## Background
We build linear stages for production lines that run in shifts. We need two sizes of iron-core linear servo motor to drive them. Each has a fixed half on the bed and a moving half under the carriage. The stage supplies rails, scale, buffers and a 200 V three-phase drive.

## Goals

| | Large | Small |
|---|---|---|
| Continuous / peak force, N | 1,680 / 5,040 | 180 / 540 |
| Top speed, m/s | 2.5 | 5 |
| Payload with carriage, kg | 690 | 34 |
| Peak acceleration with it, m/s², at least | 6 | 13 |
| Travel on one fixed half, mm, at least | 260 | 170 |

- More fixed halves laid end to end extend the travel.
- Unpowered force ripple stays within ±2.5% of continuous force, on steel or aluminium beds.
- The motor tells the drive its magnetic position at power-up, and warns it of overheating.

## Constraints

| | Large | Small |
|---|---|---|
| Drive current, continuous / peak, A | 16 / 60 | 3.2 / 12 |
| Pull on the rails, N, at most | 14,000 | 1,400 |
| Bed to carriage, mm | 50 | 40 |
| Carriage screws | M8, 4 at 89.5 along, 3 at 45 across | M4, 4 at 52.5 along, 2 at 15 across |
| Screw reach into the motor, mm | 16 | 8 |
| Bed screws, along x across, mm | M8, 102 x 156 | M4, 45 x 45 |
| Fixed half, length x width, mm, at most | 800 x 195 | 500 x 65 |
| Moving half without leads, length x width, mm, at most | 460 x 195 | 285 x 65 |
| Moving mass, kg, at most | 17 | 2 |

- The rails hold the carriage height within 0.3 mm, deflection included.
- Use is indoors, dry, up to 40 °C. No sealing rating is needed, but live parts must be covered and exposed metal earthed.
- Sensor signals leave by a nine-pin D-sub plug.
- We need 2,000 of each size a year. This is a middle-priced product: cost matters, but after force and reliability.

## Design

Where two figures stand together, the large (wide) unit comes first.

## What the forces ask
Peak force over moving mass gives 5,040 / (690 + 14.6) = 7.2 m/s² and 540 / (34 + 1.7) = 15.1 m/s². The magnetic pull is the larger load. I design for 12,700 and 1,260 N, so each carriage screw carries 12,700 / 12 = 1,058 N or 1,260 / 8 = 158 N.

## Which half carries the winding
A winding on the bed would need no trailing leads. It would have to cover the travel plus the magnets above it: (260 + 357) / 29.83 = 21 coils on the wide unit, where a moving winding needs 12. At equal current that is 21/12 of the heat, and every extension would need more copper. So the coil moves over a passive magnet track.

## Fitting teeth to the carriage screws
Three tooth pitches equal one screw pitch: 89.5 / 3 = 29.83 and 52.5 / 3 = 17.5 mm. Twelve wound teeth then put every screw row over a tooth, where the iron is deepest.

- **Twelve teeth over 8 poles:** the pole pitch would be 358 / 8 = 44.8 mm, and the yoke would carry about 1.75 times the flux. The height has no room for that.
- **Twelve teeth over 14 poles:** pitches of 25.5 and 15 mm. This is chosen. Fewer teeth line up with poles at the same moment, which lowers cogging.

Tracks of 714 and 450 mm hold 28 and 30 poles. Both counts are even, so butted tracks keep alternating, and both lengths are whole numbers of bed-screw pitches.

An unwound tooth at each end of the core counters the end cogging. The pair stands 366 / 25.5 = 14.4 pole pitches apart (215.5 / 15 on the narrow unit). The lead end needs room for splices, so the far tooth stands further out.

## Spending 50 and 40 mm of height

| Layer | Wide | Narrow |
|---|---|---|
| Steel plate | 6 | 6 |
| Magnet and two bond lines | 5.0 | 4.0 |
| Cover | 0.2 | 0.2 |
| Running gap | 0.8 | 0.8 |
| Coil | 38 | 29 |

A 1 mm plastic skin over the magnets would be easier to fit than sheet metal. It would widen the magnet-to-tooth distance from 1.05 to 1.85 mm, so the cover is 0.2 mm stainless sheet.

The pull bows the wide track up between its screw rows. With w = 0.26 N/mm², L = 156 mm and I = 90 mm⁴/mm for plate and magnets together, 5wL⁴/384EI is about 0.1 mm. After the rails' 0.3 mm, some 0.4 mm of gap remains.

The wide coil passes over the track's screws. An 8 mm head on the bare plate would reach 14 mm, and the coil's underside is at 12. A 3 mm counterbore brings the head down to 11. The narrow unit's 4 mm heads clear anyway, and get a 0.4 mm seat.

## Holding a laminated core by screws
Threads cut straight into the bonded stack could wedge its sheets apart. Tapped bars across the stack would interrupt all 263 sheets. I use short T-shaped nuts in closed pockets, which interrupt 75 sheets on the wide core and 26 of 58 on the narrow one.

A magnetic face plate, 2 or 1.5 mm thick, covers the pockets and adds to the yoke. The wide nut's flange bears on about 20 mm² of sheet, so the pull puts 1,058 / 20 = 53 MPa there.

The stack is pressed to length, 135 or 30 mm and up to one sheet under, because strip thickness varies.

## Copper and heat
- **Wide coil:** 50.5 turns of 1.8 mm wire in four layers. It measures 29.47 mm over the enamel, in 29.58 mm of room, so thicker wire won't fit.
- **Narrow coil:** 136.5 turns of 0.7 mm wire in six layers.

Four coils in series give 4 x 16.6 m x 0.0172 / 2.54 = 0.45 ohm and 4 x 13.05 m x 0.0172 / 0.385 = 2.33 ohm a phase. I estimate 14.4 and 2.9 A at continuous force. Cold copper loss is then 3 x 14.4² x 0.45 = 280 W and 3 x 2.9² x 2.33 = 59 W, which leaves through the face plate into the carriage.

Three 120 °C switches in series, one a phase, sit between end turns.

## Voltage at top speed
The estimated force constants at low current are 123 and 64.5 N/A. Back EMF between lines is 123 / 3 x √3 x 2.5 = 178 V and 64.5 / 3 x √3 x 5 = 186 V. More turns would save current but lose top speed.

## Materials and processes

| Piece | Material | Process, and what it asks |
|---|---|---|
| Back plate | S235, zinc-plated | sawn, milled, ground |
| Magnets | N48SH, nickel-plated | bought; ground within 0.05 mm |
| Gap filler | epoxy | potted round the magnets; 1° draft |
| Cover | 304 | laser-cut, three folds |
| Laminations | M400-50A, 0.5 mm | stamped; 0.25 mm corners |
| Core nuts | sintered steel | pressed, then drilled and tapped; one constant section |
| Face plate | 430 stainless | laser-cut, ground |
| Bobbins, Hall case | PBT-GF30 V0 | injection-moulded; 0.5° draft |
| Coils | enamelled copper | wound on their bobbins |
| Links, tails | enamelled copper | bent |
| Separators, labels | PET | die-cut |
| Lead bush | CR rubber | moulded on the power lead |
| Resin body | filled epoxy | vacuum-potted; 1° draft on three sides |
| Hall board | FR4 | etched and soldered |

Lugs, crimps, protectors, inserts, screws, plugs and potting compound are bought. Magnet glue carries 907 N on 22.5 x 135 mm, or 0.30 MPa.

## Getting wires out of a solid block
No joint lies inside a coil. On one side of the core, six short links join neighbouring coils. On the other, five more links and the tails run in two lanes on two levels above the end turns. Each unit has 23 two-wire crimp bands and one three-wire star band.

The power lead's four cores fan out at the lead end, each to an insulated cap. A flanged rubber bush anchors the lead in the resin. The leads bend at 3.1 times their diameter and ride with the carriage to their plugs.

A Hall unit screws to the lead end. Its three latches give the pole signals, and the protectors' pair joins the same D-sub plug.

The core is earthed through a lug and tapping screw. Short weld seams tie the face plate to the stack.

The track's cover lies on glue and epoxy, and its folded edges stop 0.5 mm above the plate, so by itself it would have no earth. A tab 8 mm wide runs from one edge down to the plate and is spot-welded there, on a patch masked from the zinc. From the narrow cover's far end to its plate that makes about 0.72 x 0.405 / 8.1 = 0.036 ohm.

## Building and servicing
1. Stack the sheets with the nuts in their pockets, bake, then glue on the face plate with the nuts held in a jig.
2. Push on the wound bobbins; add separators, links, tails, protectors and lead.
3. Pot the coil, skim its face, and fit the Hall unit.
4. Glue the magnets to the plate, pour the filler, fit the cover and weld its tab down.
5. Bolt down the track and roll the coil over it on the rails, from the end, because of the pull.

The Hall unit can be replaced. A failed winding means a new coil.

## Check against the brief

| Target | Verdict |
|---|---|
| Continuous force | to be tested; about 1,720 and 180 N estimated, so the narrow unit has no margin, and needs a better heat path if it falls short |
| Peak force | to be tested; about 5,420 and 559 N estimated |
| Top speed | to be tested; only 22 and 14 V remain for load current, and cold resistance takes √3 x 14.4 x 0.45 = 11 V and √3 x 2.9 x 2.33 = 12 V of it at continuous force. The force left, with inductance, must be worked out; fewer turns would raise it |
| Payload, acceleration | 7.2 and 15.1 m/s², if peak force is confirmed |
| Drive current | to be tested; 14.4 / 53.9 and 2.9 / 10.5 A estimated |
| Ripple | to be tested; about 1.7 and 1.6% estimated, near 2.2% for the wide unit on steel |
| Pull | not met by estimate; designed for 12,700 and 1,260 N. With the rails 0.3 mm low, magnet plus gap shrinks: 12,700 x (5.95 / 5.65)² = 14,100 N and 1,260 x (4.95 / 4.65)² = 1,430 N, both over. Gap or magnets must change unless a field calculation shows less |
| Travel | met: 298 and 193 mm, Hall unit over the track |
| Extension | met: tracks butt |
| Height, screw patterns and reach | met: 50 and 40 mm high, screws on the brief's pitches, 16 and 8 mm deep |
| Rail tolerance | met, about 0.4 mm left |
| Fixed half | met: 714 x 175 and 450 x 55 mm |
| Moving half | met: 416 x 159.5 and 257 x 50 mm |
| Moving mass | met: 14.6 and 1.7 kg allowed; wide iron 7.4, copper 4.5 and plate 0.8 make 12.7 before resin and leads, narrow 0.71 + 0.54 + 0.07 = 1.3. Resin and plastic add about 1.3 and 0.3, leaving 3.0 and 0.4 kg of the brief's 17 and 2 kg for leads and Hall unit |
| Position signal, heat warning, D-sub | met |
| 40 °C surroundings | to be tested |
| Covered live parts | met: 1.2 and 1.5 mm of resin over the highest wires, and capped splices |
| Exposed metal earthed | met: the coil's iron is earthed by its lead, the back plate by the bed and the track's thin cover by its welded tab. The Hall unit's two M3 screws aren't earthed, but are too small to grasp and need no earth |
| Reliability in shifts | not shown; the insulation's life at running heat must be worked out |
| Volume | processes suit 2,000 of each |
| Cost | not costed |

Other weak spots still open:
- The wide winding may reach an estimated 113 °C at continuous force and 2 m/s, 7 °C below its protectors' limit, and more at top speed. The figure at 2.5 m/s must be worked out; thinner sheets or a cooled carriage would lower it.
- Tight carriage screws press about 330 MPa on the wide nuts' seats and 390 MPa on the narrow ones, which the face plate must also bear. Annealed 430 may yield from 205 MPa, so a lower tightening torque must be set before release.
- The many crimps take hand work.

design.py (build123d, millimetres) builds the pieces and their assembly, and ends with product, the parts list, where each made piece names the folder of its shop programs. Its other words: bodies: what moves as one, the first standing still; joins: how the copies of a body hold; joints: a tree, each at 0 in the pose drawn; cables: drawn only; order: each copy with the way it comes from, and how far; show: about six seconds of the product at work; stands: false if it is held, hung or bolted down; mounted: what a wall, door or bench holds; hosted: borne by the machine named in part_of; part_of: the larger machine; yearly: how many are made in a year; spec: the ratings, loads, sizes and flows of such a product; drives: what moves each axis; tools: tool points with their payload. Part 1 of 2:

FILE: design.py
"""Two iron-core linear servomotors, a wide and a narrow one: each a resin-cast moving coil over a magnet track."""
import cmath
import math
from functools import cache

from build123d import *


# A pair of sizes gives the wide unit's, then the narrow unit's.
WIDE, NARROW = UNITS = (0, 1)
NAME = ("Wide", "Narrow")
TRACK_AT = ((0, 0), (134, -173))  # the middle of each track
COIL_AT = (9.5, 6)  # the middle of the core, past the middle of its track
AIR_GAP = 0.8  # coil to cover; the machine's rails keep it

# Magnet track
TRACK_L = (714, 450)
TRACK_W = (175, 55)
PLATE_T = 6
EDGE_BREAK = 0.3
HOLE_PITCH = (102, 45)
HOLE_ROWS = (156, 45)
HOLE_D = (10, 4.8)  # for the machine's M8 and M4 screws
CBORE_D = (15, 8.5)
CBORE_DEPTH = (3, 0.4)
MARK_D = 4
MARKS_FROM_END = (6, 12)  # two dimples that tell which way round a track goes
POLE_PITCH = (25.5, 15)
MAGNET_L = (22.5, 12)  # matched to the teeth against cogging
MAGNET_GRADE = "N48SH"
MAGNET_W = (135, 30)
MAGNET_T = (4.9, 3.9)  # ground within 0.05
MAGNET_BOND = 0.05  # glue with spacer beads, under each magnet and between it and the cover
COVER_W = (139, 34)
COVER_T = 0.2
COVER_R = 0.3
COVER_HEM_GAP = 0.5  # between the folded edges and the plate
COVER_PLAY = 0.3  # between them and the filler
COVER_TAB_L, COVER_TAB_W = 6, 8  # out over the plate, and along it; the tab earths the cover
END_BACK = 0.15  # cover and filler stop short of the plate's ends, so that tracks butt steel to steel
FILLER_DRAFT = 1
GLUE_LINE = 0.1

# Moving coil, outside. Its frame: the middle of the core, z = 0 at the tooth tips, the lead end toward +x.
COIL_L = (384, 230)
COIL_W = (159.5, 50)
COIL_H = (38, 29)
FACE_L = (365.5, 210.9)
FACE_T = (2, 1.5)
FACE_FROM_LEAD_END = (12, 12.6)
BOLT = (8, 4)  # the carriage's screws: M8 and M4, ISO 261
BOLT_THREAD = (1.25, 0.7)
BOLT_DEPTH = (16, 8)
BOLT_CLEAR = (8.5, 4.5)  # the threads begin under the face plate
BOLT_PITCH = (89.5, 52.5)
BOLT_ROWS = 4
BOLTS_ACROSS = (3, 2)
BOLT_SPACING = (45, 15)
RESIN_DRAFT = 1
RESIN_R = 1
KERB_W = 1.2  # resin round the face plate's edge
KERB_UNDER_FACE = 0.3
RESIN_PLAY = 0.05  # round the wires and their bands
LABEL_W, LABEL_H, LABEL_T, LABEL_R = 35, 25, 0.2, 1
TRACK_LABEL_W, TRACK_LABEL_H = 30, 8  # on the narrow track, between the last two holes of its +y row

# Core: twelve wound teeth over fourteen poles, and two short teeth against cogging
# It is stacked from its +y side to a pressed length, not by count: the magnets' width, never over and up to one sheet under. It is drawn at its longest
SHEET_T = 0.5
STACKING_FACTOR = 0.975  # the steel's share of the pressed stack; the rest is bonding varnish
TEETH, CORE_POLES = 12, 14
TOOTH_W = (13.5, 6.8)
SLOT_DEPTH = (29.5, 21.4)
CORNER_R = 0.25
END_TOOTH_X = ((181, -185), (106.25, -109.25))  # from the middle of the core; the splices keep the lead end's close, so the far end's stands further out
END_TOOTH_W = (3.5, 2)
END_TOOTH_LIFT = ((5.5, 5), (2.7, 2.5))  # matched to their places, so that the two ends' cogging cancels
END_STEP = 1.5  # the yoke's ends dip under the resin

# Core nuts: short, so that most laminations run through whole. They take the place of holes tapped in the bonded stack
NUT_L = (12, 6)  # across the stack, with its play
POCKET_SPARE = 1  # sheets more than a nut needs, so that it can be set on its hole wherever the sheets fall
NUT_NECK = ((13, 2), (7, 1.5))  # width, as across the flats of ISO 4032, and depth of its foot under the core's back
NUT_FLANGE = ((16, 5), (9, 5))
NUT_STEM = ((10.4, BOLT_DEPTH[WIDE] - FACE_T[WIDE]), None)
SCREW_ROOM = (None, (4.4, BOLT_DEPTH[NARROW] - FACE_T[NARROW] + GLUE_LINE))  # under the narrow nut, for the screw's tip
NUT_PLAY = 0.05  # a side, filled with glue
LEAD_IN, LEAD_IN_LAND = 0.4, 0.2

# Winding: each coil is one length of round enamelled wire, laid in layers on a bobbin
WIRE_D = (1.8, 0.7)
WIRE_PITCH = (1.88, 0.76)  # over the enamel
ENAMEL_DRAWN = (0.02, 0.01)  # on the coils; the rest of it is drawn as a gap between the turns
LAYERS = (4, 6)
TURNS = (13, 23)  # a layer; 50.5 and 136.5 a coil
NESTING = math.cos(math.radians(30))  # along the slots, each layer lies in the grooves of the one before
RIDE = 0.2  # in pitches: the last turn of a layer leans out this far as it climbs to the next
WIRE_R = (1.9, 1.2)  # bends of ends and links
BOBBIN_WALL = (1, 0.9)
BOBBIN_END_WALL = (1.5, 1.2)
BOBBIN_RIM_T = 0.9
BOBBIN_PLAY, BOBBIN_END_PLAY = 0.1, 0.3  # to the tooth of the longest stack
BOBBIN_DRAFT = 0.5
BARREL_R = (1.9, 1.2)
WIRE_PLAY = 0.2  # to the flanges' rims, and in the slot for the inner end
SEPARATOR_T = 0.25  # film between two phases, and toward each end tooth
SEPARATOR_L = (146, 38)

# Links: two lanes on two levels above the end turns on the +y side, with the coils' ends standing between them
POST_Y = (74.2, 19.7)
POST_TOP = (34.8, 26)
LANE_OFF = (2.8, 2)
LANE_Z = ((30.4, 33.9), (22, 25.4))
INNER, OUTER = -1, 1
LOWER, UPPER = 0, 1
JOG_L = (7, 3.5)
LAP = (2.5, 2.6)  # of each joint; a toothed brass band is crimped round it, through the enamel
BAND_T = (0.3, 0.2)
PINCH = 0.03  # the band presses the wires together
# Coils count from the lead end, and each phase's work in alternate senses. The sequence U, V, W drives toward the lead end.
PHASES = {"U": (1, 2, 8, 7), "V": (5, 6, 12, 11), "W": (4, 3, 9, 10)}
TAILS = {"W": (OUTER, LOWER), "V": (OUTER, UPPER), "U": (INNER, LOWER), "earth": (INNER, UPPER)}
LINKS = {  # the teeth that it spans; each copy's first coil, lane and level
    "phase link": (6, ((2, INNER, LOWER), (3, INNER, UPPER), (6, OUTER, LOWER))),
    "long star link": (3, ((7, OUTER, UPPER),)),
    "short star link": (1, ((10, OUTER, UPPER),)),
}
STAR = 10  # the coil at whose outer end the two star links meet

# Splices: between the core and the lead end the power lead's cores fan out, and each is crimped to its tail in an insulated cap
TAIL_X = (184.9, 108.9)  # where the tails turn down
CORE_OFF = (2.3, 1.7)  # each core, from the lead's axis
FAN = 33  # from one splice to the next; the first points down
STAGGER = (0, 0, 1.5, 4.5)  # each cap, beyond its core's bend
CAP_D, CAP_L = (6.4, 4), (10, 9)
CRIMP_L = 6.5

# Earth: a tapping screw in the side of the core
EARTH_SCREW = (2.9, 2.2)  # ST2.9 and ST2.2, ISO 7049
EARTH_SCREW_L = (6.5, 4.5)
EARTH_HEAD_D = (5.5, 4.2)
EARTH_HEAD_H = (2.4, 1.8)
EARTH_POINT = 0.3  # in diameters
EARTH_HOLE_D = (2.45, 1.85)
EARTH_DOWN = 3.4  # under the core's back
LUG_D = (6, 5)
LUG_L = (8, 6.5)
LUG_TAB = 3.6
LUG_T = (0.8, 0.5)  # as much copper as a phase has

# Thermal protectors: one a phase, upright between the end turns of two of its coils on the -y side
PROTECTOR_W, PROTECTOR_T, PROTECTOR_L = 6.4, 3.4, 15  # over its sleeve
PROTECTOR_WIRE_D, PROTECTOR_WIRE_PITCH = 1.2, 3
PROTECTOR_WIRE_Z = (31.5, 23.2)

# Hall unit. Its frame: x = 0 on the coil's lead end
HALL_L = (32, 27)
HALL_Y = (30, 0)
HALL_W, HALL_H, HALL_LIFT = 30, 11, 0.5
HALL_WALL = 1.5
HALL_DRAFT = 0.5
HALL_R, HALL_ROOT_R = 0.8, 0.4
FLANGE_T, FLANGE_TOP = 3.5, 20.5
WEB_TOP = (15, 20.5)  # an upright web along the case's +y edge
GROOVE_W, GROOVE_DEPTH = 1.9, 0.8
HALL_SCREW, HALL_SCREW_THREAD, HALL_SCREW_L, HALL_SCREW_CLEAR = 3, 0.5, 8, 3.4
HALL_SCREW_PITCH, HALL_SCREW_Z = 14, 16
HALL_HEAD_D, HALL_HEAD_H = 5.6, 2.4  # ISO 7045
WASHER_D, WASHER_T = 7, 0.5  # ISO 7089
INSERT_D, INSERT_L = 4, 5.7
BOARD_T, BOARD_W, BOARD_R, BOARD_Z = 1, 26, 1, 3.6
LATCHES = ("UVW", "WUV")  # from the coil outward; the middle one stands a pole from its place, and is inverted
BOARD_PLAY = 0.3
PARTS_EDGE, PARTS_H = 0.9, 1.3  # the board's parts keep clear of its edge
PINS_L, PINS_H = 5.4, 1.2  # the wires' ends stand out under it
CABLE_Z = 7.5
CABLE_END_Y = 9

BEND_TIMES = 3.1  # bend radius over diameter
POWER_D = (10.4, 6.8)
POWER_Y, POWER_Z = (66, 19.7), (20.5, 17)
POWER_DIP = (12, 30)  # the boot leads it down toward the floor, over the heads of the track's screws
BUSH_W = (15, 10.6)  # a rubber strain relief, moulded on the lead and keyed in the resin
BUSH_DEPTH = (5, 4.6)
BUSH_FLANGE, BUSH_FLANGE_T = 2, 2
BOOT_L = (17, 11)
BOOT_WALL, BOOT_TIP_WALL = (2, 1.2), 0.9
CORE_D, STRIPPED = (2.9, 1.8), 20  # the sheath ends short of the plug
SENSOR_D, PAIR_D = 4.2, 2.4
SENSOR_X, LINK_X = 5.6, 1.8
PAIR_Y, PAIR_Z = (50, 20), 2.7  # where the protectors' two wires leave the resin
PAIR_PITCH = 1.5
LEAD_OUT = 1  # straight, before a lead bends
POWER_PLUG_AT = ((-190, 112), (-135, 47))
SENSOR_PLUG_AT = ((-260, 98), (-160, 38.5))
PAIR_PLUG_AT = ((-60, 94), (-30, 34))
PLUG_PITCH = (7.9, 4.2)
PLUG_L = (25, 20)
PLUG_WALL = 0.6
LATCH_W, LATCH_H = 3.4, 2.4
SOCKET_WALL, SOCKET_PLAY = 1, 0.1
DSUB_W, DSUB_H, DSUB_SCREWS = 30.8, 12.5, 25  # D-sub size E, IEC 60807-3
DSUB_SHELL = (17.7, 9.2, 6)
DSUB_PITCH, DSUB_ROWS, DSUB_PIN = 2.74, 2.84, 1
DSUB_SHEET, DSUB_SLOPE, DSUB_R = 0.4, 80, 2.5
DSUB_SCREW_D, DSUB_SCREW_OUT = 2.85, 3.5  # 4-40 UNC
HOOD_DEPTH, HOOD_R = 17, 2

# Ratings
RATED_N, PEAK_N, PULL_N = (1680, 180), (5040, 540), (12700, 1260)
SPEED = (2500, 5000)
PAYLOAD_KG = (690, 34)
GRAMS = (14600 + 8600, 1700 + 1500)
MAGNET_DENSITY = 7.5e-3

# Sizes that follow from those
FILLER_T = [MAGNET_T[u] + 2 * MAGNET_BOND for u in UNITS]
TRACK_H = [PLATE_T + FILLER_T[u] + COVER_T for u in UNITS]
TRACK_HOLES = [round(TRACK_L[u] / HOLE_PITCH[u]) for u in UNITS]
POLES = [round(TRACK_L[u] / POLE_PITCH[u]) for u in UNITS]
COVER_L = [TRACK_L[u] - 2 * END_BACK for u in UNITS]
FILLER_W = [COVER_W[u] - 2 * (COVER_T + COVER_PLAY) for u in UNITS]
COIL_Z = [TRACK_H[u] + AIR_GAP for u in UNITS]
LEAD_END = [FACE_L[u] / 2 + FACE_FROM_LEAD_END[u] for u in UNITS]
FAR_END = [LEAD_END[u] - COIL_L[u] for u in UNITS]
CORE_H = [COIL_H[u] - FACE_T[u] for u in UNITS]
STACK = MAGNET_W
SHEETS = [math.floor(STACK[u] * STACKING_FACTOR / SHEET_T) for u in UNITS]  # nominal; whole laminations are added or left out to suit the strip
SHEET_PITCH = [(STACK[u] - SHEET_T) / (SHEETS[u] - 1) for u in UNITS]
POCKET_L = [(math.ceil(NUT_L[u] / SHEET_PITCH[u]) + POCKET_SPARE) * SHEET_PITCH[u] for u in UNITS]
TOOTH_PITCH = [BOLT_PITCH[u] * BOLT_ROWS / TEETH for u in UNITS]
BARREL_H = [(TURNS[u] + 0.5 + 2 * RIDE) * WIRE_PITCH[u] for u in UNITS]
BOBBIN_W = [TOOTH_PITCH[u] - SEPARATOR_T - 2 * GLUE_LINE for u in UNITS]
BOBBIN_H = [BARREL_H[u] + 2 * BOBBIN_RIM_T + BOBBIN_W[u] * math.tan(math.radians(BOBBIN_DRAFT)) for u in UNITS]
BOBBIN_Z = [SLOT_DEPTH[u] - BOBBIN_H[u] / 2 for u in UNITS]
BARREL_W = [TOOTH_W[u] + 2 * (BOBBIN_PLAY + BOBBIN_WALL[u]) + BOBBIN_H[u] * math.tan(math.radians(BOBBIN_DRAFT)) for u in UNITS]
BARREL_L = [STACK[u] + 2 * (BOBBIN_END_PLAY + BOBBIN_END_WALL[u]) for u in UNITS]
FIRST_TURN_Z = [BOBBIN_Z[u] + BARREL_H[u] / 2 - (1 + RIDE) * WIRE_PITCH[u] for u in UNITS]
WIRE_ROOM = [WIRE_D[u] + 2 * RESIN_PLAY for u in UNITS]
CORE_R = [BEND_TIMES * CORE_D[u] for u in UNITS]
CORE_X = [TAIL_X[u] + (WIRE_D[u] + CORE_D[u]) / 2 + GLUE_LINE for u in UNITS]
SHEATH_END = [CORE_X[u] + CORE_R[u] for u in UNITS]
PROTECTOR_WIRE_R = BEND_TIMES * PROTECTOR_WIRE_D
ROOM_L = [HALL_L[u] - HALL_WALL for u in UNITS]
BOARD_L = [ROOM_L[u] - 2 * BOARD_PLAY for u in UNITS]
BACK = [-TRACK_L[u] / 2 - COIL_AT[u] - FAR_END[u] for u in UNITS]
FORTH = [TRACK_L[u] / 2 - COIL_AT[u] - LEAD_END[u] - HALL_L[u] for u in UNITS]  # the Hall unit stays over the track

ON_BASE = (Align.CENTER, Align.CENTER, Align.MIN)
FROM_FOOT = (Align.CENTER, Align.MIN)
FROM_TOP = (Align.CENTER, Align.MAX)


def row(count, pitch):
    """Evenly spaced places about 0, the highest first."""
    return [((count - 1) / 2 - k) * pitch for k in range(count)]


def tooth_x(u, number):
    return row(TEETH, TOOTH_PITCH[u])[number - 1]


def post_x(u, number):
    """Where the outer end of that coil stands up."""
    return tooth_x(u, number) - layer_line(u, LAYERS[u] - 1)[0]


def lane_y(u, lane):
    return POST_Y[u] + lane * LANE_OFF[u]


def path(route):
    """Straights and arcs through (x, y, z) corners; each inner corner has its radius as a fourth number."""
    edges, at = [], Vector(route[0][:3])
    for before, here, after in zip(route, route[1:], route[2:]):
        corner = Vector(here[:3])
        come, go = (corner - Vector(before[:3])).normalized(), (Vector(after[:3]) - corner).normalized()
        cut = here[3] * math.tan(math.radians(come.get_angle(go)) / 2)
        if (corner - come * cut - at).length > 1e-6:
            edges.append(Edge.make_line(at, corner - come * cut))
        at = corner + go * cut
        edges.append(Edge.make_tangent_arc(corner - come * cut, come, at))
    return [*edges, Edge.make_line(at, route[-1][:3])] if (at - route[-1][:3]).length > 1e-6 else edges


def start_plane(route):
    """Square to a route at its start, with x level."""
    heading = (Vector(route[1][:3]) - Vector(route[0][:3])).normalized()
    level = Vector(0, 0, 1).cross(heading)
    return Plane(route[0][:3], x_dir=level if level.length else (0, 1, 0), z_dir=heading)


def strand(d, route):
    """A round wire or lead, laid along a route."""
    with BuildPart() as laid:
        with BuildSketch(start_plane(route)):
            Circle(d / 2)
        sweep(path=Wire(path(route)))
    return laid.part


def wire(u, route):
    return strand(WIRE_D[u], route)


def wire_room(u, route):
    """The room that a wire takes in the resin, drawn square"""
    with BuildPart() as room:
        with BuildSketch(start_plane(route)):
            Rectangle(WIRE_ROOM[u], WIRE_ROOM[u])
        sweep(path=Wire(path(route)))
    return room.part


# ---------------------------------------------------------------- magnet track


def track_holes(u):
    return [(x, y) for y in row(2, HOLE_ROWS[u]) for x in row(TRACK_HOLES[u], HOLE_PITCH[u])]


def track_marks(u):
    return [(TRACK_L[u] / 2 - back, HOLE_ROWS[u] / 2) for back in MARKS_FROM_END]


def back_plate(u):
    with BuildPart() as plate:
        with BuildSketch():
            Rectangle(TRACK_L[u], TRACK_W[u])
        extrude(amount=PLATE_T)
        chamfer(plate.edges().group_by(Axis.Z)[-1], EDGE_BREAK)
        with Locations(Plane.XY.offset(PLATE_T)):
            with Locations(*track_holes(u)):
                CounterBoreHole(HOLE_D[u] / 2, CBORE_D[u] / 2, CBORE_DEPTH[u])
            with Locations(*track_marks(u)):
                Cone(0, MARK_D / 2, MARK_D / 2, align=(Align.CENTER, Align.CENTER, Align.MAX), mode=Mode.SUBTRACT)
    return plate.part


def magnet(u):
    """Magnetised through its thickness; every second one lies upside down."""
    with BuildPart() as block:
        Box(MAGNET_L[u], MAGNET_W[u], MAGNET_T[u])
    return block.part


def filler_hull(u):
    with BuildPart() as hull:
        with BuildSketch():
            Rectangle(COVER_L[u], FILLER_W[u])
        extrude(amount=FILLER_T[u], taper=FILLER_DRAFT)
    return hull.part


def gap_filler(u):
    """Black epoxy round the magnets, up to the cover."""
    with BuildPart() as filler:
        add(filler_hull(u))
        with GridLocations(POLE_PITCH[u], 0, POLES[u], 1):
            Box(MAGNET_L[u], MAGNET_W[u], FILLER_T[u], align=ON_BASE, mode=Mode.SUBTRACT)
    return filler.part


def cover(u):
    """Non-magnetic sheet with both long edges folded down, and a tab from the -y edge to the plate; z = 0 lies on the filler."""
    drop = FILLER_T[u] - COVER_HEM_GAP
    with BuildPart() as sheet:
        with BuildSketch(Plane.YZ) as section:
            with Locations((0, -drop)):
                Rectangle(COVER_W[u], drop + COVER_T, align=FROM_FOOT)
                Rectangle(COVER_W[u] - 2 * COVER_T, drop, align=FROM_FOOT, mode=Mode.SUBTRACT)
            fillet(section.vertices().group_by(Axis.Y)[-1], COVER_R + COVER_T)
            fillet([v for v in section.vertices() if abs(v.Y) < 1e-6], COVER_R)
        extrude(amount=COVER_L[u] / 2, both=True)
        with BuildSketch(Plane.YZ.offset(TRACK_L[u] / 2 - HOLE_PITCH[u])) as tab:  # between the last two holes
            with Locations((COVER_T - COVER_W[u] / 2, -FILLER_T[u])):
                Rectangle(COVER_TAB_L + COVER_T, COVER_T, align=(Align.MAX, Align.MIN))
                Rectangle(COVER_T, 2 * COVER_HEM_GAP, align=(Align.MAX, Align.MIN))
            fillet(tab.vertices().group_by(Axis.Y)[1].sort_by(Axis.X)[-1], COVER_R)
            fillet(tab.vertices().group_by(Axis.Y)[0].sort_by(Axis.X)[-1], COVER_R + COVER_T)
        extrude(amount=COVER_TAB_W / 2, both=True)
    return sheet.part


# ---------------------------------------------------------------- core


def comb(u):
    """The core's outline, along and up: yoke, teeth and end teeth."""
    lead, far = END_TOOTH_X[u]
    with BuildSketch() as outline:
        with Locations((0, SLOT_DEPTH[u])):
            Rectangle(FACE_L[u], CORE_H[u] - SLOT_DEPTH[u], align=FROM_FOOT)
            with Locations(((lead + far) / 2, 0)):
                Rectangle(lead - far + END_TOOTH_W[u], CORE_H[u] - END_STEP - SLOT_DEPTH[u], align=FROM_FOOT)
            with GridLocations(TOOTH_PITCH[u], 0, TEETH, 1):
                Rectangle(TOOTH_W[u], SLOT_DEPTH[u], align=FROM_TOP)
            for x, lift in zip(END_TOOTH_X[u], END_TOOTH_LIFT[u]):
                with Locations((x, 0)):
                    Rectangle(END_TOOTH_W[u], SLOT_DEPTH[u] - lift, align=FROM_TOP)
    return outline.sketch


def hung(*steps):
    """Rectangles that hang one under the other from y = 0, each by its width and the depth of its foot."""
    with BuildSketch() as section:
        top = 0
        for width, foot in filter(None, steps):
            with Locations((0, -top)):
                Rectangle(width, foot - top, align=FROM_TOP)
            top = foot
    return section.sketch


def nut_section(u):
    """The flange carries the core's pull. The neck ends at the core's back, so that the screw clamps it to the face plate."""
    return hung(NUT_NECK[u], NUT_FLANGE[u], NUT_STEM[u])


def pocket_outline(u):
    """The outline of the laminations that lie at a row of nuts."""
    with BuildSketch() as pocket:
        add(nut_section(u))
        offset(amount=NUT_PLAY, kind=Kind.INTERSECTION)
        if SCREW_ROOM[u]:
            add(hung(SCREW_ROOM[u]))
    with BuildSketch() as outline:
        add(comb(u))
        with Locations((0, CORE_H[u])), GridLocations(BOLT_PITCH[u], 0, BOLT_ROWS, 1):
            add(pocket.sketch, mode=Mode.SUBTRACT)
    return outline.sketch


def earth_hole(u):
    return row(BOLT_ROWS, BOLT_PITCH[u])[0], CORE_H[u] - EARTH_DOWN


def lamination(u):
    with BuildPart() as sheet:
        with BuildSketch() as outline:
            add(comb(u))
            fillet(outline.vertices(), CORNER_R)
            with Locations(earth_hole(u)):
                Circle(EARTH_HOLE_D[u] / 2, mode=Mode.SUBTRACT)
        extrude(amount=SHEET_T)
    return sheet.part


def pocket_lamination(u):
    with BuildPart() as sheet:
        with BuildSketch() as outline:
            add(pocket_outline(u))
            fillet(outline.vertices(), CORNER_R)
        extrude(amount=SHEET_T)
    return sheet.part


def nut_outline(u):
    with BuildSketch() as outline:
        add(nut_section(u))
        fillet(outline.vertices(), CORNER_R)
    return outline.sketch


def nut_blank(u):
    """As pressed, with a lead-in at each end; z = 0 is the core's back."""
    half = NUT_L[u] / 2 - NUT_PLAY - LEAD_IN
    with BuildPart() as blank:
        with BuildSketch(Plane.XZ):
            add(nut_outline(u))
        extrude(amount=half, both=True)
        with BuildSketch(Plane.XZ.offset(half)):
            add(nut_section(u))
            offset(amount=-LEAD_IN_LAND, kind=Kind.INTERSECTION)
        extrude(amount=LEAD_IN, taper=45)
        split(bisect_by=Plane.XZ)
        mirror(about=Plane.XZ)
    return blank.part


def core_nut(u):
    """Takes one of the carriage's screws."""
    with BuildPart() as nut:
        add(nut_blank(u))
        CounterSinkHole(BOLT[u] / 2, BOLT[u] / 2 + EDGE_BREAK, counter_sink_angle=90)
    return nut.part


def bolt_holes(u):
    return [(x, y) for x in row(BOLT_ROWS, BOLT_PITCH[u]) for y in row(BOLTS_ACROSS[u], BOLT_SPACING[u])]


def face_plate(u):
    """The ground mounting face. It is magnetic, and so part of the yoke."""
    with BuildPart() as plate:
        with BuildSketch():
            Rectangle(FACE_L[u], STACK[u])
        extrude(amount=FACE_T[u])
        with Locations(Plane.XY.offset(FACE_T[u])), Locations(*bolt_holes(u)):
            CounterSinkHole(BOLT_CLEAR[u] / 2, BOLT_CLEAR[u] / 2 + EDGE_BREAK, counter_sink_angle=90)
    return plate.part


# ---------------------------------------------------------------- winding


def layer_line(u, layer):
    """Half width, half length and corner radius of that layer's wire. The layers cross each other in the end turns."""
    nested, crossed = (0.5 + layer * NESTING) * WIRE_PITCH[u], (0.5 + layer) * WIRE_PITCH[u]
    return BARREL_W[u] / 2 + nested, BARREL_L[u] / 2 + crossed, BARREL_R[u] + nested


def flange_outline(u):
    _, y, r = layer_line(u, LAYERS[u] - 1)
    rim = WIRE_D[u] / 2 + WIRE_PLAY
    with BuildSketch() as outline:
        RectangleRounded(BOBBIN_W[u], 2 * (y + rim), r + rim)
    return outline.sketch


def barrel(u):
    with BuildPart() as solid:
        with BuildSketch():
            RectangleRounded(BARREL_W[u], BARREL_L[u], BARREL_R[u])
        extrude(amount=BOBBIN_H[u] / 2, both=True)
    return solid.part


def spool(u):
    """The bobbin's outside. Its flanges thin toward their long edges, for the mould's two slides."""
    half, rim = BOBBIN_W[u] / 2, BOBBIN_H[u] / 2 - BOBBIN_RIM_T
    with BuildPart() as solid:
        with BuildSketch():
            add(flange_outline(u))
        extrude(amount=BOBBIN_H[u] / 2, both=True)
        with BuildSketch(Plane.XZ):
            Polygon((0, BARREL_H[u] / 2), (-half, rim), (-half, -rim), (0, -BARREL_H[u] / 2), (half, -rim), (half, rim), align=None)
        extrude(amount=COIL_W[u], both=True, mode=Mode.SUBTRACT)
        add(barrel(u))
    return solid.part


def bobbin(u):
    """Insulates one coil from its tooth and from the yoke; z = 0 is its middle."""
    with BuildPart() as former:
        add(spool(u))
        with BuildSketch():
            Rectangle(TOOTH_W[u] + 2 * BOBBIN_PLAY, STACK[u] + 2 * BOBBIN_END_PLAY)
        extrude(amount=BOBBIN_H[u] / 2, both=True, taper=-BOBBIN_DRAFT, mode=Mode.SUBTRACT)
        chamfer(former.faces().sort_by(Axis.Z)[-1].inner_wires()[0].edges(), LEAD_IN)
        with BuildSketch(), Locations((0, -BARREL_L[u] / 2)):  # the slot for the coil's inner end
            Rectangle(WIRE_D[u] + 2 * WIRE_PLAY, COIL_W[u], align=FROM_TOP)
        extrude(amount=BOBBIN_H[u] / 2, mode=Mode.SUBTRACT)
    return former.part


def separator(u):
    """Stands between the rims of two bobbins; y = 0 is its foot."""
    with BuildPart() as film:
        with BuildSketch():
            RectangleRounded(SEPARATOR_L[u], BOBBIN_H[u] - CORNER_R, CORNER_R, align=FROM_FOOT)
        extrude(amount=SEPARATOR_T)
    return film.part


def inner_end(u):
    """Where the wire starts: x runs down it, and it first bends toward -y of this plane."""
    return Plane((0, -layer_line(u, 0)[1], POST_TOP[u]), x_dir=(0, 0, -1), z_dir=(0, -1, 0))


def winding(u):
    """The wire's way, clockwise from above: each straight, a roll about it, then a quarter bend with its radius and its rise.
    The first layer runs down from the yoke, the next one up again. A turn moves on by half a pitch as it leaves each end."""
    post = POST_TOP[u] - FIRST_TURN_Z[u] - WIRE_R[u]
    x, y, r = layer_line(u, 0)
    legs, end, roll = [(post, 0, WIRE_R[u], 0)], x - r - WIRE_R[u], 90
    for layer in range(LAYERS[u]):
        x0, y0, r0 = x, y, r
        x, y, r = layer_line(u, layer)
        rise = WIRE_PITCH[u] / 2 * (1 if layer % 2 else -1)
        for turn in range(TURNS[u] - (layer == 0)):
            if layer and not turn:  # the wire steps out over the layer before
                legs[-1] = (*legs[-1][:3], -2 * RIDE * rise)
                legs += [(end + x - x0, 0, r0, 2 * RIDE * rise), (y0 - r0 + y - r, 0, r, 0)]
            else:
                legs += [(end, roll, r, rise), (2 * (y - r), 0, r, 0)]
            end, roll = 2 * (x - r), 0
            legs += [(end, 0, r, rise), (2 * (y - r), 0, r, 0)]
    return [*legs[:-3], (y - r + POST_Y[u] - WIRE_R[u], -90, WIRE_R[u], 0), (post, 0, 0, 0)]


@cache
def wire_skin(u, length=0, radius=0, rise=0):
    """Of a straight along +x, or of a quarter bend from there toward -y."""
    if length:
        way = Edge.make_line((0, 0, 0), (length, 0, 0))
    elif rise:
        way = Edge.make_helix(4 * abs(rise), abs(rise), radius, normal=(0, 0, rise), lefthand=rise > 0)
        way = Pos(0, -radius, 0) * way.rotate(Axis.Z, (way @ 0).get_signed_angle(Vector(0, 1, 0), Vector(0, 0, 1)))
    else:
        way = Edge.make_tangent_arc((0, 0, 0), (1, 0, 0), (radius, -radius, 0))
    with BuildPart() as piece:
        with BuildSketch(Plane.YZ):
            Circle((WIRE_D[u] + ENAMEL_DRAWN[u]) / 2)
        sweep(path=way, is_frenet=True)
    return piece.faces().filter_by(GeomType.PLANE, reverse=True)[0]


def coil(u):
    """One unbroken wire. Its inner end stands up at -y, its outer end at +y."""
    with BuildSketch(Plane.YZ) as cut_end:
        Circle((WIRE_D[u] + ENAMEL_DRAWN[u]) / 2)
    at = inner_end(u)
    skins = [at.location * cut_end.sketch.face()]
    for length, roll, radius, rise in winding(u):
        skins.append(at.location * wire_skin(u, length))
        at = Plane(at.location * Pos(length, 0, 0) * Rot(roll, 0, 0))
        if radius:
            skins.append(at.location * wire_skin(u, radius=radius, rise=rise))
            at = Plane(at.location * Pos(radius, -radius, rise) * Rot(0, 0, -90))
    with BuildPart() as wound:
        add(Solid(Shell([*skins, at.location * cut_end.sketch.face()])), clean=False)
    return wound.part


def leg(u, x, toward, side, rise):
    """A link's end, about the line of the coils' ends and its own level: it lies along a coil's end at x, then turns along the coil and out to its lane."""
    r, x = WIRE_R[u], x + toward * (WIRE_D[u] - PINCH)
    jog = x + toward * 1.5 * r
    return [(x, 0, rise * (r + LAP[u])), (x, 0, 0, r), (jog, 0, 0, r), (jog + toward * JOG_L[u], side * LANE_OFF[u], 0, r)]


def link_route(u, kind):
    """Joins the outer ends of two coils; drawn for the outer lane's lower level."""
    first, last = row(2, LINKS[kind][0] * TOOTH_PITCH[u])
    return leg(u, first, -1, OUTER, 1) + leg(u, last, 1, OUTER, 1)[::-1]


def pair_link_route(u):
    """A staple against the inner ends of two neighbours, so that they work in opposite senses."""
    (first, last), r = row(2, TOOTH_PITCH[u]), WIRE_R[u]
    return [(first, 0, -r - LAP[u]), (first, 0, 0, r), (last, 0, 0, r), (last, 0, -r - LAP[u])]


def band(u, wires):
    """As crimped on a row of wires."""
    pitch = WIRE_D[u] - PINCH
    with BuildPart() as splice:
        with BuildSketch():
            SlotCenterToCenter((wires - 1) * pitch, WIRE_D[u] + 2 * BAND_T[u])
            with GridLocations(pitch, 0, wires, 1):
                Circle(WIRE_D[u] / 2, mode=Mode.SUBTRACT)
        extrude(amount=LAP[u] / 2, both=True)
    return splice.part


def spoke(u, name, x, out):
    """A point so far out along the way that this core takes from its seat in the power lead."""
    k = list(TAILS).index(name)
    seat, way = math.radians(90 * k), math.radians(FAN * k)
    return x, POWER_Y[u] + CORE_OFF[u] * math.cos(seat) - out * math.sin(way), POWER_Z[u] - CORE_OFF[u] * math.sin(seat) - out * math.cos(way)


def cap_mouth(u, name):
    return CORE_R[u] + STAGGER[list(TAILS).index(name)] + WIRE_PLAY


def cap_place(u, name):
    """z runs into the cap; x points from the tail to the core."""
    x = CORE_X[u] - WIRE_D[u] / 2 - GLUE_LINE / 2
    mouth, tip = (Vector(spoke(u, name, x, cap_mouth(u, name) + out)) for out in (0, CAP_L[u]))
    return Plane(mouth, x_dir=(1, 0, 0), z_dir=tip - mouth)


def cap_hull(u):
    with BuildPart() as hull:
        with BuildSketch(Plane.XZ) as half:
            Rectangle(CAP_D[u] / 2, CAP_L[u], align=(Align.MIN, Align.MIN))
            fillet(half.vertices().group_by(Axis.Y)[-1].sort_by(Axis.X)[-1], CAP_D[u] / 2 - CORNER_R)
        revolve(axis=Axis.Z)
    return hull.part


def splice_cap(u):
    """As crimped on a tail and a core."""
    with BuildPart() as cap:
        add(cap_hull(u))
        with BuildSketch():
            for side, d, other in ((-1, WIRE_D[u], CORE_D[u]), (1, CORE_D[u], WIRE_D[u])):
                with Locations((side * (other + GLUE_LINE) / 2, 0)):
                    Circle(d / 2)
        extrude(amount=CRIMP_L, mode=Mode.SUBTRACT)
    return cap.part


def core_route(u, name):
    """From inside its cap to the end of the sheath."""
    return [spoke(u, name, CORE_X[u], cap_mouth(u, name) + CRIMP_L), (*spoke(u, name, CORE_X[u], 0), CORE_R[u]), spoke(u, name, SHEATH_END[u], 0)]


def tail_route(u, name):
    """From a coil's outer end, or from the earth lug, along its lane and down into its cap."""
    (lane, level), r, x = TAILS[name], WIRE_R[u], TAIL_X[u]
    y, z, mouth = lane_y(u, lane), LANE_Z[u][level], cap_mouth(u, name)
    if name in PHASES:
        end = leg(u, post_x(u, PHASES[name][0]), 1, lane, 1 if level == LOWER else -1)
        start = [(along, POST_Y[u] + across, z + up, *bend) for along, across, up, *bend in end]
    else:
        tip, on_lug = earth_hole(u)[0] + LUG_L[u], STACK[u] / 2 + LUG_T[u] + WIRE_D[u] / 2
        start = [(tip - LAP[u], on_lug, z), (tip, on_lug, z, r), (tip + JOG_L[u], y, z, r)]
    between = [(x, POST_Y[u], LANE_Z[u][LOWER], r)] if (lane, level) == (OUTER, UPPER) else []  # it passes between the two lower tails
    return [*start, (x, y, z, r), *between, (*spoke(u, name, x, mouth - r), r), spoke(u, name, x, mouth + CRIMP_L)]


def earth_point(u):
    """On the +y side of the core."""
    x, z = earth_hole(u)
    return Plane((x, STACK[u] / 2, z), x_dir=(1, 0, 0), z_dir=(0, 1, 0))


def earth_lug(u):
    with BuildPart() as lug:
        with BuildSketch():
            Circle(LUG_D[u] / 2)
            Rectangle(LUG_L[u], LUG_TAB, align=(Align.MIN, Align.CENTER))
            Circle(EARTH_SCREW[u] / 2 + GLUE_LINE, mode=Mode.SUBTRACT)
        extrude(amount=LUG_T[u])
    return lug.part


def pan_screw(d, length, head_d, head_h, point=0.1):
    with BuildPart() as screw:
        Cylinder(head_d / 2, head_h, align=ON_BASE)
        fillet(screw.edges().group_by(Axis.Z)[-1], head_h / 2)
        with BuildSketch(Plane.XY.offset(head_h)):
            Rectangle(d, d / 5)
            Rectangle(d / 5, d)
        extrude(amount=-head_h / 2, mode=Mode.SUBTRACT)
        with BuildSketch():
            Circle(d / 2)
        extrude(amount=-length)
        chamfer(screw.edges().group_by(Axis.Z)[0], point * d)
    return screw.part


def make_hall_screw():
    """With its captive washer; z = 0 is the washer's underside."""
    with BuildPart() as screw:
        with Locations((0, 0, WASHER_T)):
            add(pan_screw(HALL_SCREW, HALL_SCREW_L, HALL_HEAD_D, HALL_HEAD_H))
        Cylinder(WASHER_D / 2, WASHER_T, align=ON_BASE)
    return screw.part


def make_thermal_protector():
    with BuildPart() as switch:
        with BuildSketch():
            SlotOverall(PROTECTOR_W, PROTECTOR_T)
        extrude(amount=PROTECTOR_L / 2, both=True)
    return switch.part


def make_threaded_insert():
    with BuildPart() as insert:
        with BuildSketch():
            Circle(INSERT_D / 2)
            Circle(HALL_SCREW / 2, mode=Mode.SUBTRACT)
        extrude(amount=-INSERT_L)
    return insert.part


# ---------------------------------------------------------------- where the parts sit, in the coil's frame


def sheet_ys(u):
    return row(SHEETS[u], SHEET_PITCH[u])


def at_nuts(u, y):
    """The pocket laminations go by their height in the pressed stack, to the nearest sheet."""
    return any(abs(y - nuts) < POCKET_L[u] / 2 for nuts in row(BOLTS_ACROSS[u], BOLT_SPACING[u]))


def lamination_places(u, pockets=False):
    return [Plane.XZ.offset(-y - SHEET_T / 2).location for y in sheet_ys(u) if at_nuts(u, y) == pockets]


def nut_places(u):
    return [Pos(x, y, CORE_H[u]) for x, y in bolt_holes(u)]


def bobbin_places(u):
    return [Pos(x, 0, BOBBIN_Z[u]) for x in row(TEETH, TOOTH_PITCH[u])]


def separator_places(u):
    """In every second slot; the others hold one phase only."""
    return [Pos(x - SEPARATOR_T / 2, 0, SLOT_DEPTH[u] - BOBBIN_H[u]) * Plane.YZ.location for x in row(TEETH // 2 + 1, 2 * TOOTH_PITCH[u])]


def coil_places(u):
    return [Pos(x, 0, 0) for x in row(TEETH, TOOTH_PITCH[u])]


def pair_link_places(u):
    return [Pos(x, PINCH - layer_line(u, 0)[1] - WIRE_D[u], LANE_Z[u][UPPER]) for x in row(TEETH // 2, 2 * TOOTH_PITCH[u])]


def link_places(u, kind):
    """Turned end for end for the inner lane, and upside down for the upper level."""
    span, seats = LINKS[kind]
    return [Pos(post_x(u, number) - span * TOOTH_PITCH[u] / 2, POST_Y[u], LANE_Z[u][level]) * Rot(0, 180 * level, 0 if lane == OUTER else 180) for number, lane, level in seats]


def laps():
    """Where a link or tail lies against a coil's outer end: the coil, the side of its end, and the level."""
    links = [lap for span, seats in LINKS.values() for number, _, level in seats for lap in ((number, -1, level), (number + span, 1, level))]
    return links + [(numbers[0], 1, TAILS[phase][1]) for phase, numbers in PHASES.items()]


def band_z(u, level):
    return LANE_Z[u][level] + (WIRE_R[u] + LAP[u] / 2) * (1 if level == LOWER else -1)


def band_places(u):
    """On the inner ends, then on the outer ends but the star's."""
    off = (WIRE_D[u] - PINCH) / 2
    inner = [Pos(x, -layer_line(u, 0)[1] - off, band_z(u, UPPER)) * Rot(0, 0, 90) for x in row(TEETH, TOOTH_PITCH[u])]
    return inner + [Pos(post_x(u, number) + side * off, POST_Y[u], band_z(u, level)) for number, side, level in laps() if number != STAR]


def star_place(u):
    return Pos(post_x(u, STAR), POST_Y[u], band_z(u, UPPER))


def cap_places(u):
    return [cap_place(u, name).location for name in TAILS]


def protector_places(u):
    """Each touches the corners of a phase's first two coils."""
    x, y, r = layer_line(u, LAYERS[u] - 1)
    reach, across = r + (WIRE_D[u] + PROTECTOR_T) / 2, (TOOTH_PITCH[u] - PROTECTOR_W + PROTECTOR_T) / 2 - x + r
    return [Pos(slot, r - y - math.sqrt(reach ** 2 - across ** 2), BOBBIN_Z[u]) for slot in row(TEETH // 2, 2 * TOOTH_PITCH[u])[:len(PHASES)]]


def hall_place(u):
    return Pos(LEAD_END[u], HALL_Y[u], 0)


def hall_screw_places(u, out):
    return [hall_place(u) * Plane.YZ.offset(out).location * Pos(y, HALL_SCREW_Z) for y in row(2, HALL_SCREW_PITCH)]


def label_place():
    return Pos(FAR_END[NARROW], 0, 0) * Rot(0, RESIN_DRAFT, 0) * Plane((0, 0, (CORE_H[NARROW] - RESIN_R) / 2), x_dir=(0, -1, 0), z_dir=(-1, 0, 0)).location


def plug_place(u, at, height):
    """On the floor, its lead coming in from +x."""
    return Pos(LEAD_END[u] + at[u][0], at[u][1], height / 2 - COIL_Z[u])


def plug_h(pitch, rows):
    return rows * pitch + 2 * PLUG_WALL


PAIR_H = plug_h(PLUG_PITCH[NARROW], 1) + 2 * (SOCKET_WALL + SOCKET_PLAY)
PAIR_L = 1.6 * PLUG_L[NARROW]  # plug and socket, mated


# ---------------------------------------------------------------- leads, in the coil's frame


def power_route(u):
    r, floor = BEND_TIMES * POWER_D[u], POWER_D[u] / 2 - COIL_Z[u]
    dip = math.radians(POWER_DIP[u])
    cut = r * math.tan(dip / 2)
    knee = max(SHEATH_END[u], LEAD_END[u]) + cut
    reach, low = knee + (cut + r) * math.cos(dip), POWER_Z[u] - (cut + r) * math.sin(dip)
    turn = math.acos(math.sin(dip) * (low - floor) / (2 * r))
    wide = POWER_Y[u] + math.sqrt((r + r * math.tan(turn / 2)) ** 2 - (low - floor) ** 2)
    x, y, z = plug_place(u, POWER_PLUG_AT, plug_h(PLUG_PITCH[u], 2)).position
    return [(SHEATH_END[u], POWER_Y[u], POWER_Z[u]), (knee, POWER_Y[u], POWER_Z[u], r), (reach, POWER_Y[u], low, r), (reach, wide, floor, r),
            (LEAD_END[u] - r, wide, floor, r), (x + 2 * r, y, z, r), (x + STRIPPED, y, z)]


def protector_rise(u, number, side, lift=0):
    """Up from one of a protector's two terminals."""
    x, y, z = protector_places(u)[number].position + (side * PROTECTOR_WIRE_PITCH / 2, 0, PROTECTOR_L / 2)
    return [(x, y, z), (x, y, PROTECTOR_WIRE_Z[u] + lift, PROTECTOR_WIRE_R)]


def series_routes(u):
    """From each protector to the next."""
    return [protector_rise(u, k, -1) + protector_rise(u, k + 1, 1)[::-1] for k in range(len(PHASES) - 1)]


def cast_pair_routes(u):
    """From the first and the last protector to the lead end, down it, and across under the splices."""
    r, routes = PROTECTOR_WIRE_R, []
    for number, side, off in ((0, 1, 0), (-1, -1, PAIR_PITCH)):
        rise = protector_rise(u, number, side, off)
        (_, y, z, _), x, out = rise[-1], LEAD_END[u] - r - PAIR_PITCH - WIRE_PLAY + off, PAIR_Y[u] - off
        routes.append([*rise, (x, y, z, r), (x, y, PAIR_Z, r), (x, out, PAIR_Z, r), (LEAD_END[u], out, PAIR_Z)])
    return routes


def pair_routes(u):
    """And on to their plug."""
    r, routes = BEND_TIMES * PAIR_D, []
    x, y, z = plug_place(u, PAIR_PLUG_AT, PAIR_H).position
    for cast, off in zip(cast_pair_routes(u), (0, PAIR_PITCH)):
        reach, wide, way = LEAD_END[u] + LEAD_OUT + r + off, max(y, PAIR_Y[u] + 2 * r + LEAD_OUT) + off, y - PAIR_PITCH / 2 + off
        routes.append([*cast[:-1], (reach, cast[-1][1], PAIR_Z, r), (reach, wide, PAIR_Z, r), (LEAD_END[u] - r, wide, PAIR_Z, r), (x + r, way, z, r), (x, way, z)])
    return routes


def relay_route(u):
    r, x0 = BEND_TIMES * PAIR_D, LEAD_END[u] + LINK_X
    x, y, z = plug_place(u, PAIR_PLUG_AT, PAIR_H).position
    reach = x - PAIR_L - LEAD_OUT - r
    return [(x0, HALL_Y[u] + CABLE_END_Y, CABLE_Z), (x0, y, CABLE_Z, r), (reach, y, CABLE_Z, r), (reach, y, z, r), (x - PAIR_L, y, z)]

def sensor_route(u):
    r, x0 = BEND_TIMES * SENSOR_D, LEAD_END[u] + SENSOR_X
    x, y, z = plug_place(u, SENSOR_PLUG_AT, DSUB_H).position
    return [(x0, HALL_Y[u] + CABLE_END_Y, CABLE_Z), (x0, y, CABLE_Z, r), (x + 4 * r, y, CABLE_Z, r), (x + r, y, z, r), (x, y, z)]


# ---------------------------------------------------------------- resin body


@cache
def resin_hull(u):
    """Three sides have draft; a slide forms the lead end, square, for the Hall case."""
    with BuildPart() as hull:
        with BuildSketch():
            with Locations((FAR_END[u], 0)):
                Rectangle(COIL_L[u] + CORE_H[u], COIL_W[u], align=(Align.MIN, Align.CENTER))
        extrude(amount=CORE_H[u], taper=RESIN_DRAFT)
        split(bisect_by=Plane.YZ.offset(LEAD_END[u]), keep=Keep.BOTTOM)
        fillet([e for e in hull.edges() if e.center().Z > 0], RESIN_R)
        with BuildSketch(Plane.XY.offset(CORE_H[u])):
            RectangleRounded(FACE_L[u] + 2 * KERB_W, STACK[u] + 2 * KERB_W, RESIN_R)
        extrude(amount=FACE_T[u] - KERB_UNDER_FACE, taper=RESIN_DRAFT)
    return hull.part


def bush_root(u):
    """A square neck with a flange behind it. The narrow unit's lies flush with the resin's side."""
    face = Plane((LEAD_END[u], POWER_Y[u], POWER_Z[u]), z_dir=(1, 0, 0))
    with BuildPart() as root:
        with BuildSketch(face):
            RectangleRounded(BUSH_W[u], BUSH_W[u], CORNER_R)
        extrude(amount=-BUSH_DEPTH[u])
        with BuildSketch(face.offset(-BUSH_DEPTH[u])):
            RectangleRounded(BUSH_W[u] + 2 * BUSH_FLANGE, BUSH_W[u] + 2 * BUSH_FLANGE, RESIN_R)
        extrude(amount=BUSH_FLANGE_T)
        add(resin_hull(u), mode=Mode.INTERSECT)
    return root.part


def bush_hull(u):
    """The boot tapers along the lead."""
    lead = Wire(path([(LEAD_END[u] - RESIN_R, POWER_Y[u], POWER_Z[u]), *power_route(u)[1:]]))
    with BuildPart() as hull:
        for share in (0, 0.25, 0.5, 0.75, 1):
            along = share * BOOT_L[u] / lead.length
            with BuildSketch(Plane(lead @ along, x_dir=Vector(0, 0, 1).cross(lead % along), z_dir=lead % along)):
                Circle(POWER_D[u] / 2 + BOOT_WALL[u] + share * (BOOT_TIP_WALL - BOOT_WALL[u]))
        loft()
        add(bush_root(u))
    return hull.part


def lead_in_bush(u):
    """The end of the power lead, with its four cores fanned out."""
    with BuildPart() as lead:
        add(strand(POWER_D[u], power_route(u)[:4]))
        add([strand(CORE_D[u], core_route(u, name)) for name in TAILS])
    return lead.part


def lead_bush(u):
    with BuildPart() as bush:
        add(bush_hull(u))
        add(lead_in_bush(u), mode=Mode.SUBTRACT)
    return bush.part


@cache
def armature(u):
    """All that stands in the mould: the wound core with its links, splices, protectors, leads and inserts."""
    foot, room = SLOT_DEPTH[u] - BOBBIN_H[u], WIRE_ROOM[u]
    x, y = layer_line(u, LAYERS[u] - 1)[0], layer_line(u, 0)[1]
    with BuildPart() as wound:  # one coil's envelope. The resin that soaks in between turns, bobbins, films and teeth isn't drawn
        with BuildSketch(Plane.XY.offset(foot)):
            add(flange_outline(u))
        extrude(amount=BOBBIN_H[u])
        with BuildSketch(Plane.XY.offset(SLOT_DEPTH[u])), Locations((-TOOTH_PITCH[u] / 2, 0)):  # the bend at the foot of its outer end
            Rectangle(TOOTH_PITCH[u] / 2, POST_Y[u] + room / 2, align=(Align.MIN, Align.MIN))
        extrude(amount=FIRST_TURN_Z[u] - room / 2 - SLOT_DEPTH[u])
        with BuildSketch(Plane.XY.offset(SLOT_DEPTH[u])), Locations((0, -y), (-x, POST_Y[u])):
            Rectangle(room, room)
        extrude(amount=POST_TOP[u] + RESIN_PLAY - SLOT_DEPTH[u])
    with BuildPart() as whole:
        with BuildSketch(Plane.XZ):
            add(comb(u))
        extrude(amount=STACK[u] / 2, both=True)
        with Locations((0, 0, CORE_H[u])):
            Box(FACE_L[u], STACK[u], FACE_T[u], align=ON_BASE)
        with Locations((0, 0, foot)):
            Box(2 * END_TOOTH_X[u][0] - END_TOOTH_W[u], SEPARATOR_L[u], BOBBIN_H[u], align=ON_BASE)
        add([place * wound.part for place in coil_places(u)])
        add([place * wire_room(u, pair_link_route(u)) for place in pair_link_places(u)] + [place * wire_room(u, link_route(u, kind)) for kind in LINKS for place in link_places(u, kind)])
        add([wire_room(u, tail_route(u, name)) for name in TAILS])
        for wires, places in ((2, band_places(u)), (3, [star_place(u)])):
            with Locations(*places):
                Box(*(size + 2 * RESIN_PLAY for size in band(u, wires).bounding_box().size))
        add([strand(CORE_D[u] + 4 * RESIN_PLAY, core_route(u, name)) for name in TAILS])
        add([place * cap_hull(u) for place in cap_places(u)])
        add(bush_root(u))
        add(earth_point(u).location * earth_lug(u))
        with Locations(earth_point(u)):
            Cylinder(EARTH_HEAD_D[u] / 2, LUG_T[u] + EARTH_HEAD_H[u], align=ON_BASE)
        for place in protector_places(u):
            add(place * make_thermal_protector())
            with Locations(place):
                Box(PROTECTOR_W - PROTECTOR_T / 2, PROTECTOR_T, PROTECTOR_L, align=(Align.CENTER, Align.MIN, Align.CENTER))
        add([strand(PROTECTOR_WIRE_D, route) for route in series_routes(u) + cast_pair_routes(u)])
        with Locations(*hall_screw_places(u, -INSERT_L)):
            Cylinder(INSERT_D / 2, INSERT_L, align=ON_BASE)
    return whole.part


def resin_body(u):
    with BuildPart() as body:
        add(resin_hull(u))
        add(armature(u), mode=Mode.SUBTRACT)
    return body.part


def label(width, height):
    with BuildPart() as film:
        with BuildSketch():
            RectangleRounded(width, height, LABEL_R)
        extrude(amount=LABEL_T)
    return film.part


def make_label():
    return label(LABEL_W, LABEL_H)


def make_track_label():
    return label(TRACK_LABEL_W, TRACK_LABEL_H)


# ---------------------------------------------------------------- Hall unit


def hall_hull(u):
    with BuildPart() as hull:
        with BuildSketch(Plane.YZ) as section:
            with Locations((0, HALL_LIFT)):
                Rectangle(HALL_W, HALL_H, align=FROM_FOOT)
            with Locations((HALL_W / 2, HALL_LIFT)):
                Rectangle(HALL_WALL + GROOVE_DEPTH, WEB_TOP[u] - HALL_LIFT, align=(Align.MAX, Align.MIN))
            fillet(section.vertices(), HALL_R)
        extrude(amount=HALL_L[u], taper=HALL_DRAFT)
        fillet(hull.edges().group_by(Axis.X)[-1], HALL_ROOT_R)
        with BuildSketch(Plane.YZ):
            with Locations((0, HALL_LIFT)):
                RectangleRounded(HALL_W, FLANGE_TOP - HALL_LIFT, HALL_R, align=FROM_FOOT)
        extrude(amount=FLANGE_T, taper=HALL_DRAFT)
    return hull.part


def hall_room(u):
    """Open toward the coil, with a groove for each edge of the board, and a notch for the two leads."""
    inner = HALL_W - 2 * HALL_WALL
    with BuildPart() as room:
        with BuildSketch(Plane.YZ):
            with Locations((0, HALL_LIFT + HALL_H / 2)):
                RectangleRounded(inner - 2 * GROOVE_DEPTH, HALL_H - 2 * HALL_WALL, HALL_R)
        extrude(amount=ROOM_L[u], taper=HALL_DRAFT)
        fillet(room.edges().group_by(Axis.X)[-1], HALL_ROOT_R)
        with BuildSketch(Plane.YZ):
            with Locations((0, BOARD_Z + BOARD_T / 2)):
                Rectangle(inner, GROOVE_W)
        extrude(amount=ROOM_L[u], taper=HALL_DRAFT)
        with BuildSketch(Plane.XZ.offset(-CABLE_END_Y)):
            with Locations((0, CABLE_Z)):
                SlotCenterToCenter(2 * SENSOR_X, SENSOR_D + GLUE_LINE)
        extrude(amount=-HALL_W / 2)
        add(hall_hull(u), mode=Mode.INTERSECT)
    return room.part


def hall_case(u):
    with BuildPart() as case:
        add(hall_hull(u))
        add(hall_room(u), mode=Mode.SUBTRACT)
        with Locations(Plane.YZ.offset(FLANGE_T)), Locations((0, HALL_SCREW_Z)), GridLocations(HALL_SCREW_PITCH, 0, 2, 1):
            Hole(HALL_SCREW_CLEAR / 2, FLANGE_T)
    return case.part


def latch_x(u, phase):
    """Where on the board a latch, which is high over a south pole, follows the voltage from that phase to the next."""
    pole, after = POLE_PITCH[u], dict(zip("UVW", "VWU"))[phase]
    flux = lambda name: sum((-1) ** k * cmath.exp(1j * math.pi * tooth_x(u, number) / pole) for k, number in enumerate(PHASES[name]))
    north = cmath.phase(flux(phase) - flux(after)) / math.pi * pole + pole / 2
    return round((north + pole - LEAD_END[u] - BOARD_PLAY) % (2 * pole), 1)


def hall_board(u):
    """Three Hall latches, 60 electrical degrees apart; x = 0 is its edge toward the coil."""
    with BuildPart() as board:
        with BuildSketch():
            RectangleRounded(BOARD_L[u], BOARD_W, BOARD_R, align=(Align.MIN, Align.CENTER))
        extrude(amount=BOARD_T)
    return board.part


BOARD_PLACE = Pos(BOARD_PLAY, 0, BOARD_Z)


def hall_potting(u):
    """Fills the case round the board and grips both leads."""
    with BuildPart() as potting:
        add(hall_room(u))
        add(BOARD_PLACE * hall_board(u), mode=Mode.SUBTRACT)
        with Locations(BOARD_PLACE * Pos(PARTS_EDGE, 0, -PINS_H)):
            Box(PINS_L, BOARD_W - 2 * PARTS_EDGE, PINS_H, align=(Align.MIN, Align.CENTER, Align.MIN), mode=Mode.SUBTRACT)
        with Locations(BOARD_PLACE * Pos(BOARD_L[u] / 2, 0, BOARD_T)):
            Box(BOARD_L[u] - 2 * PARTS_EDGE, BOARD_W - 2 * PARTS_EDGE, PARTS_H, align=ON_BASE, mode=Mode.SUBTRACT)
        for d, x in ((SENSOR_D, SENSOR_X), (PAIR_D, LINK_X)):
            add(strand(d, [(x, CABLE_END_Y, CABLE_Z), (x, HALL_W, CABLE_Z)]), mode=Mode.SUBTRACT)
    return potting.part


# ---------------------------------------------------------------- plugs; x = 0 where the lead goes in


def plug(pitch, length, rows):
    """A latching plug of two columns; the cut corners of one column's silos key it."""
    with BuildPart() as housing:
        with BuildSketch(Plane.YZ):
            RectangleRounded(plug_h(pitch, 2), plug_h(pitch, rows), PLUG_WALL)
        extrude(amount=-length / 2)
        with BuildSketch(Plane.YZ.offset(-length / 2)) as silos:
            with GridLocations(pitch, pitch, 2, rows):
                Rectangle(pitch - PLUG_WALL, pitch - PLUG_WALL)
            chamfer(silos.vertices().group_by(Axis.X)[0], PLUG_WALL)
            with GridLocations(pitch, pitch, 2, rows):
                Circle(pitch / 4, mode=Mode.SUBTRACT)
        extrude(amount=-length / 2)
        top = plug_h(pitch, rows) / 2
        with BuildSketch(Plane.XZ):
            Polygon((-length / 4, top), (-length / 8, top + LATCH_H), (-length * 3 / 4, top + LATCH_H), (-length * 3 / 4, top + LATCH_H - 2 * PLUG_WALL), (-length / 2, top + LATCH_H - 2 * PLUG_WALL), (-length * 3 / 8, top), align=None)
        extrude(amount=LATCH_W / 2, both=True)
    return housing.part


def make_protector_plug():
    return plug(PLUG_PITCH[NARROW], PLUG_L[NARROW], 1)


def make_link_socket():
    pitch, length = PLUG_PITCH[NARROW], PLUG_L[NARROW]
    with BuildPart() as socket:
        with BuildSketch(Plane.YZ.offset(-length / 2)):
            RectangleRounded(PAIR_H + pitch, PAIR_H, PLUG_WALL)
        extrude(amount=length / 2 - PAIR_L)
        with BuildSketch(Plane.YZ.offset(-length / 2)):
            with GridLocations(pitch, 0, 2, 1):
                Rectangle(pitch - PLUG_WALL + 2 * SOCKET_PLAY, pitch - PLUG_WALL + 2 * SOCKET_PLAY)
        extrude(amount=-length / 2 - SOCKET_PLAY, mode=Mode.SUBTRACT)
    return socket.part


def make_sensor_hood():
    """The lead goes in at its side; the pins face +y."""
    with BuildPart() as hood:
        with BuildSketch(Plane.XZ):
            RectangleRounded(DSUB_W, DSUB_H, HOOD_R, align=(Align.MAX, Align.CENTER))
        extrude(amount=HOOD_DEPTH / 2, both=True)
        chamfer(hood.edges().group_by(Axis.Y)[0], HOOD_R / 2)
    return hood.part
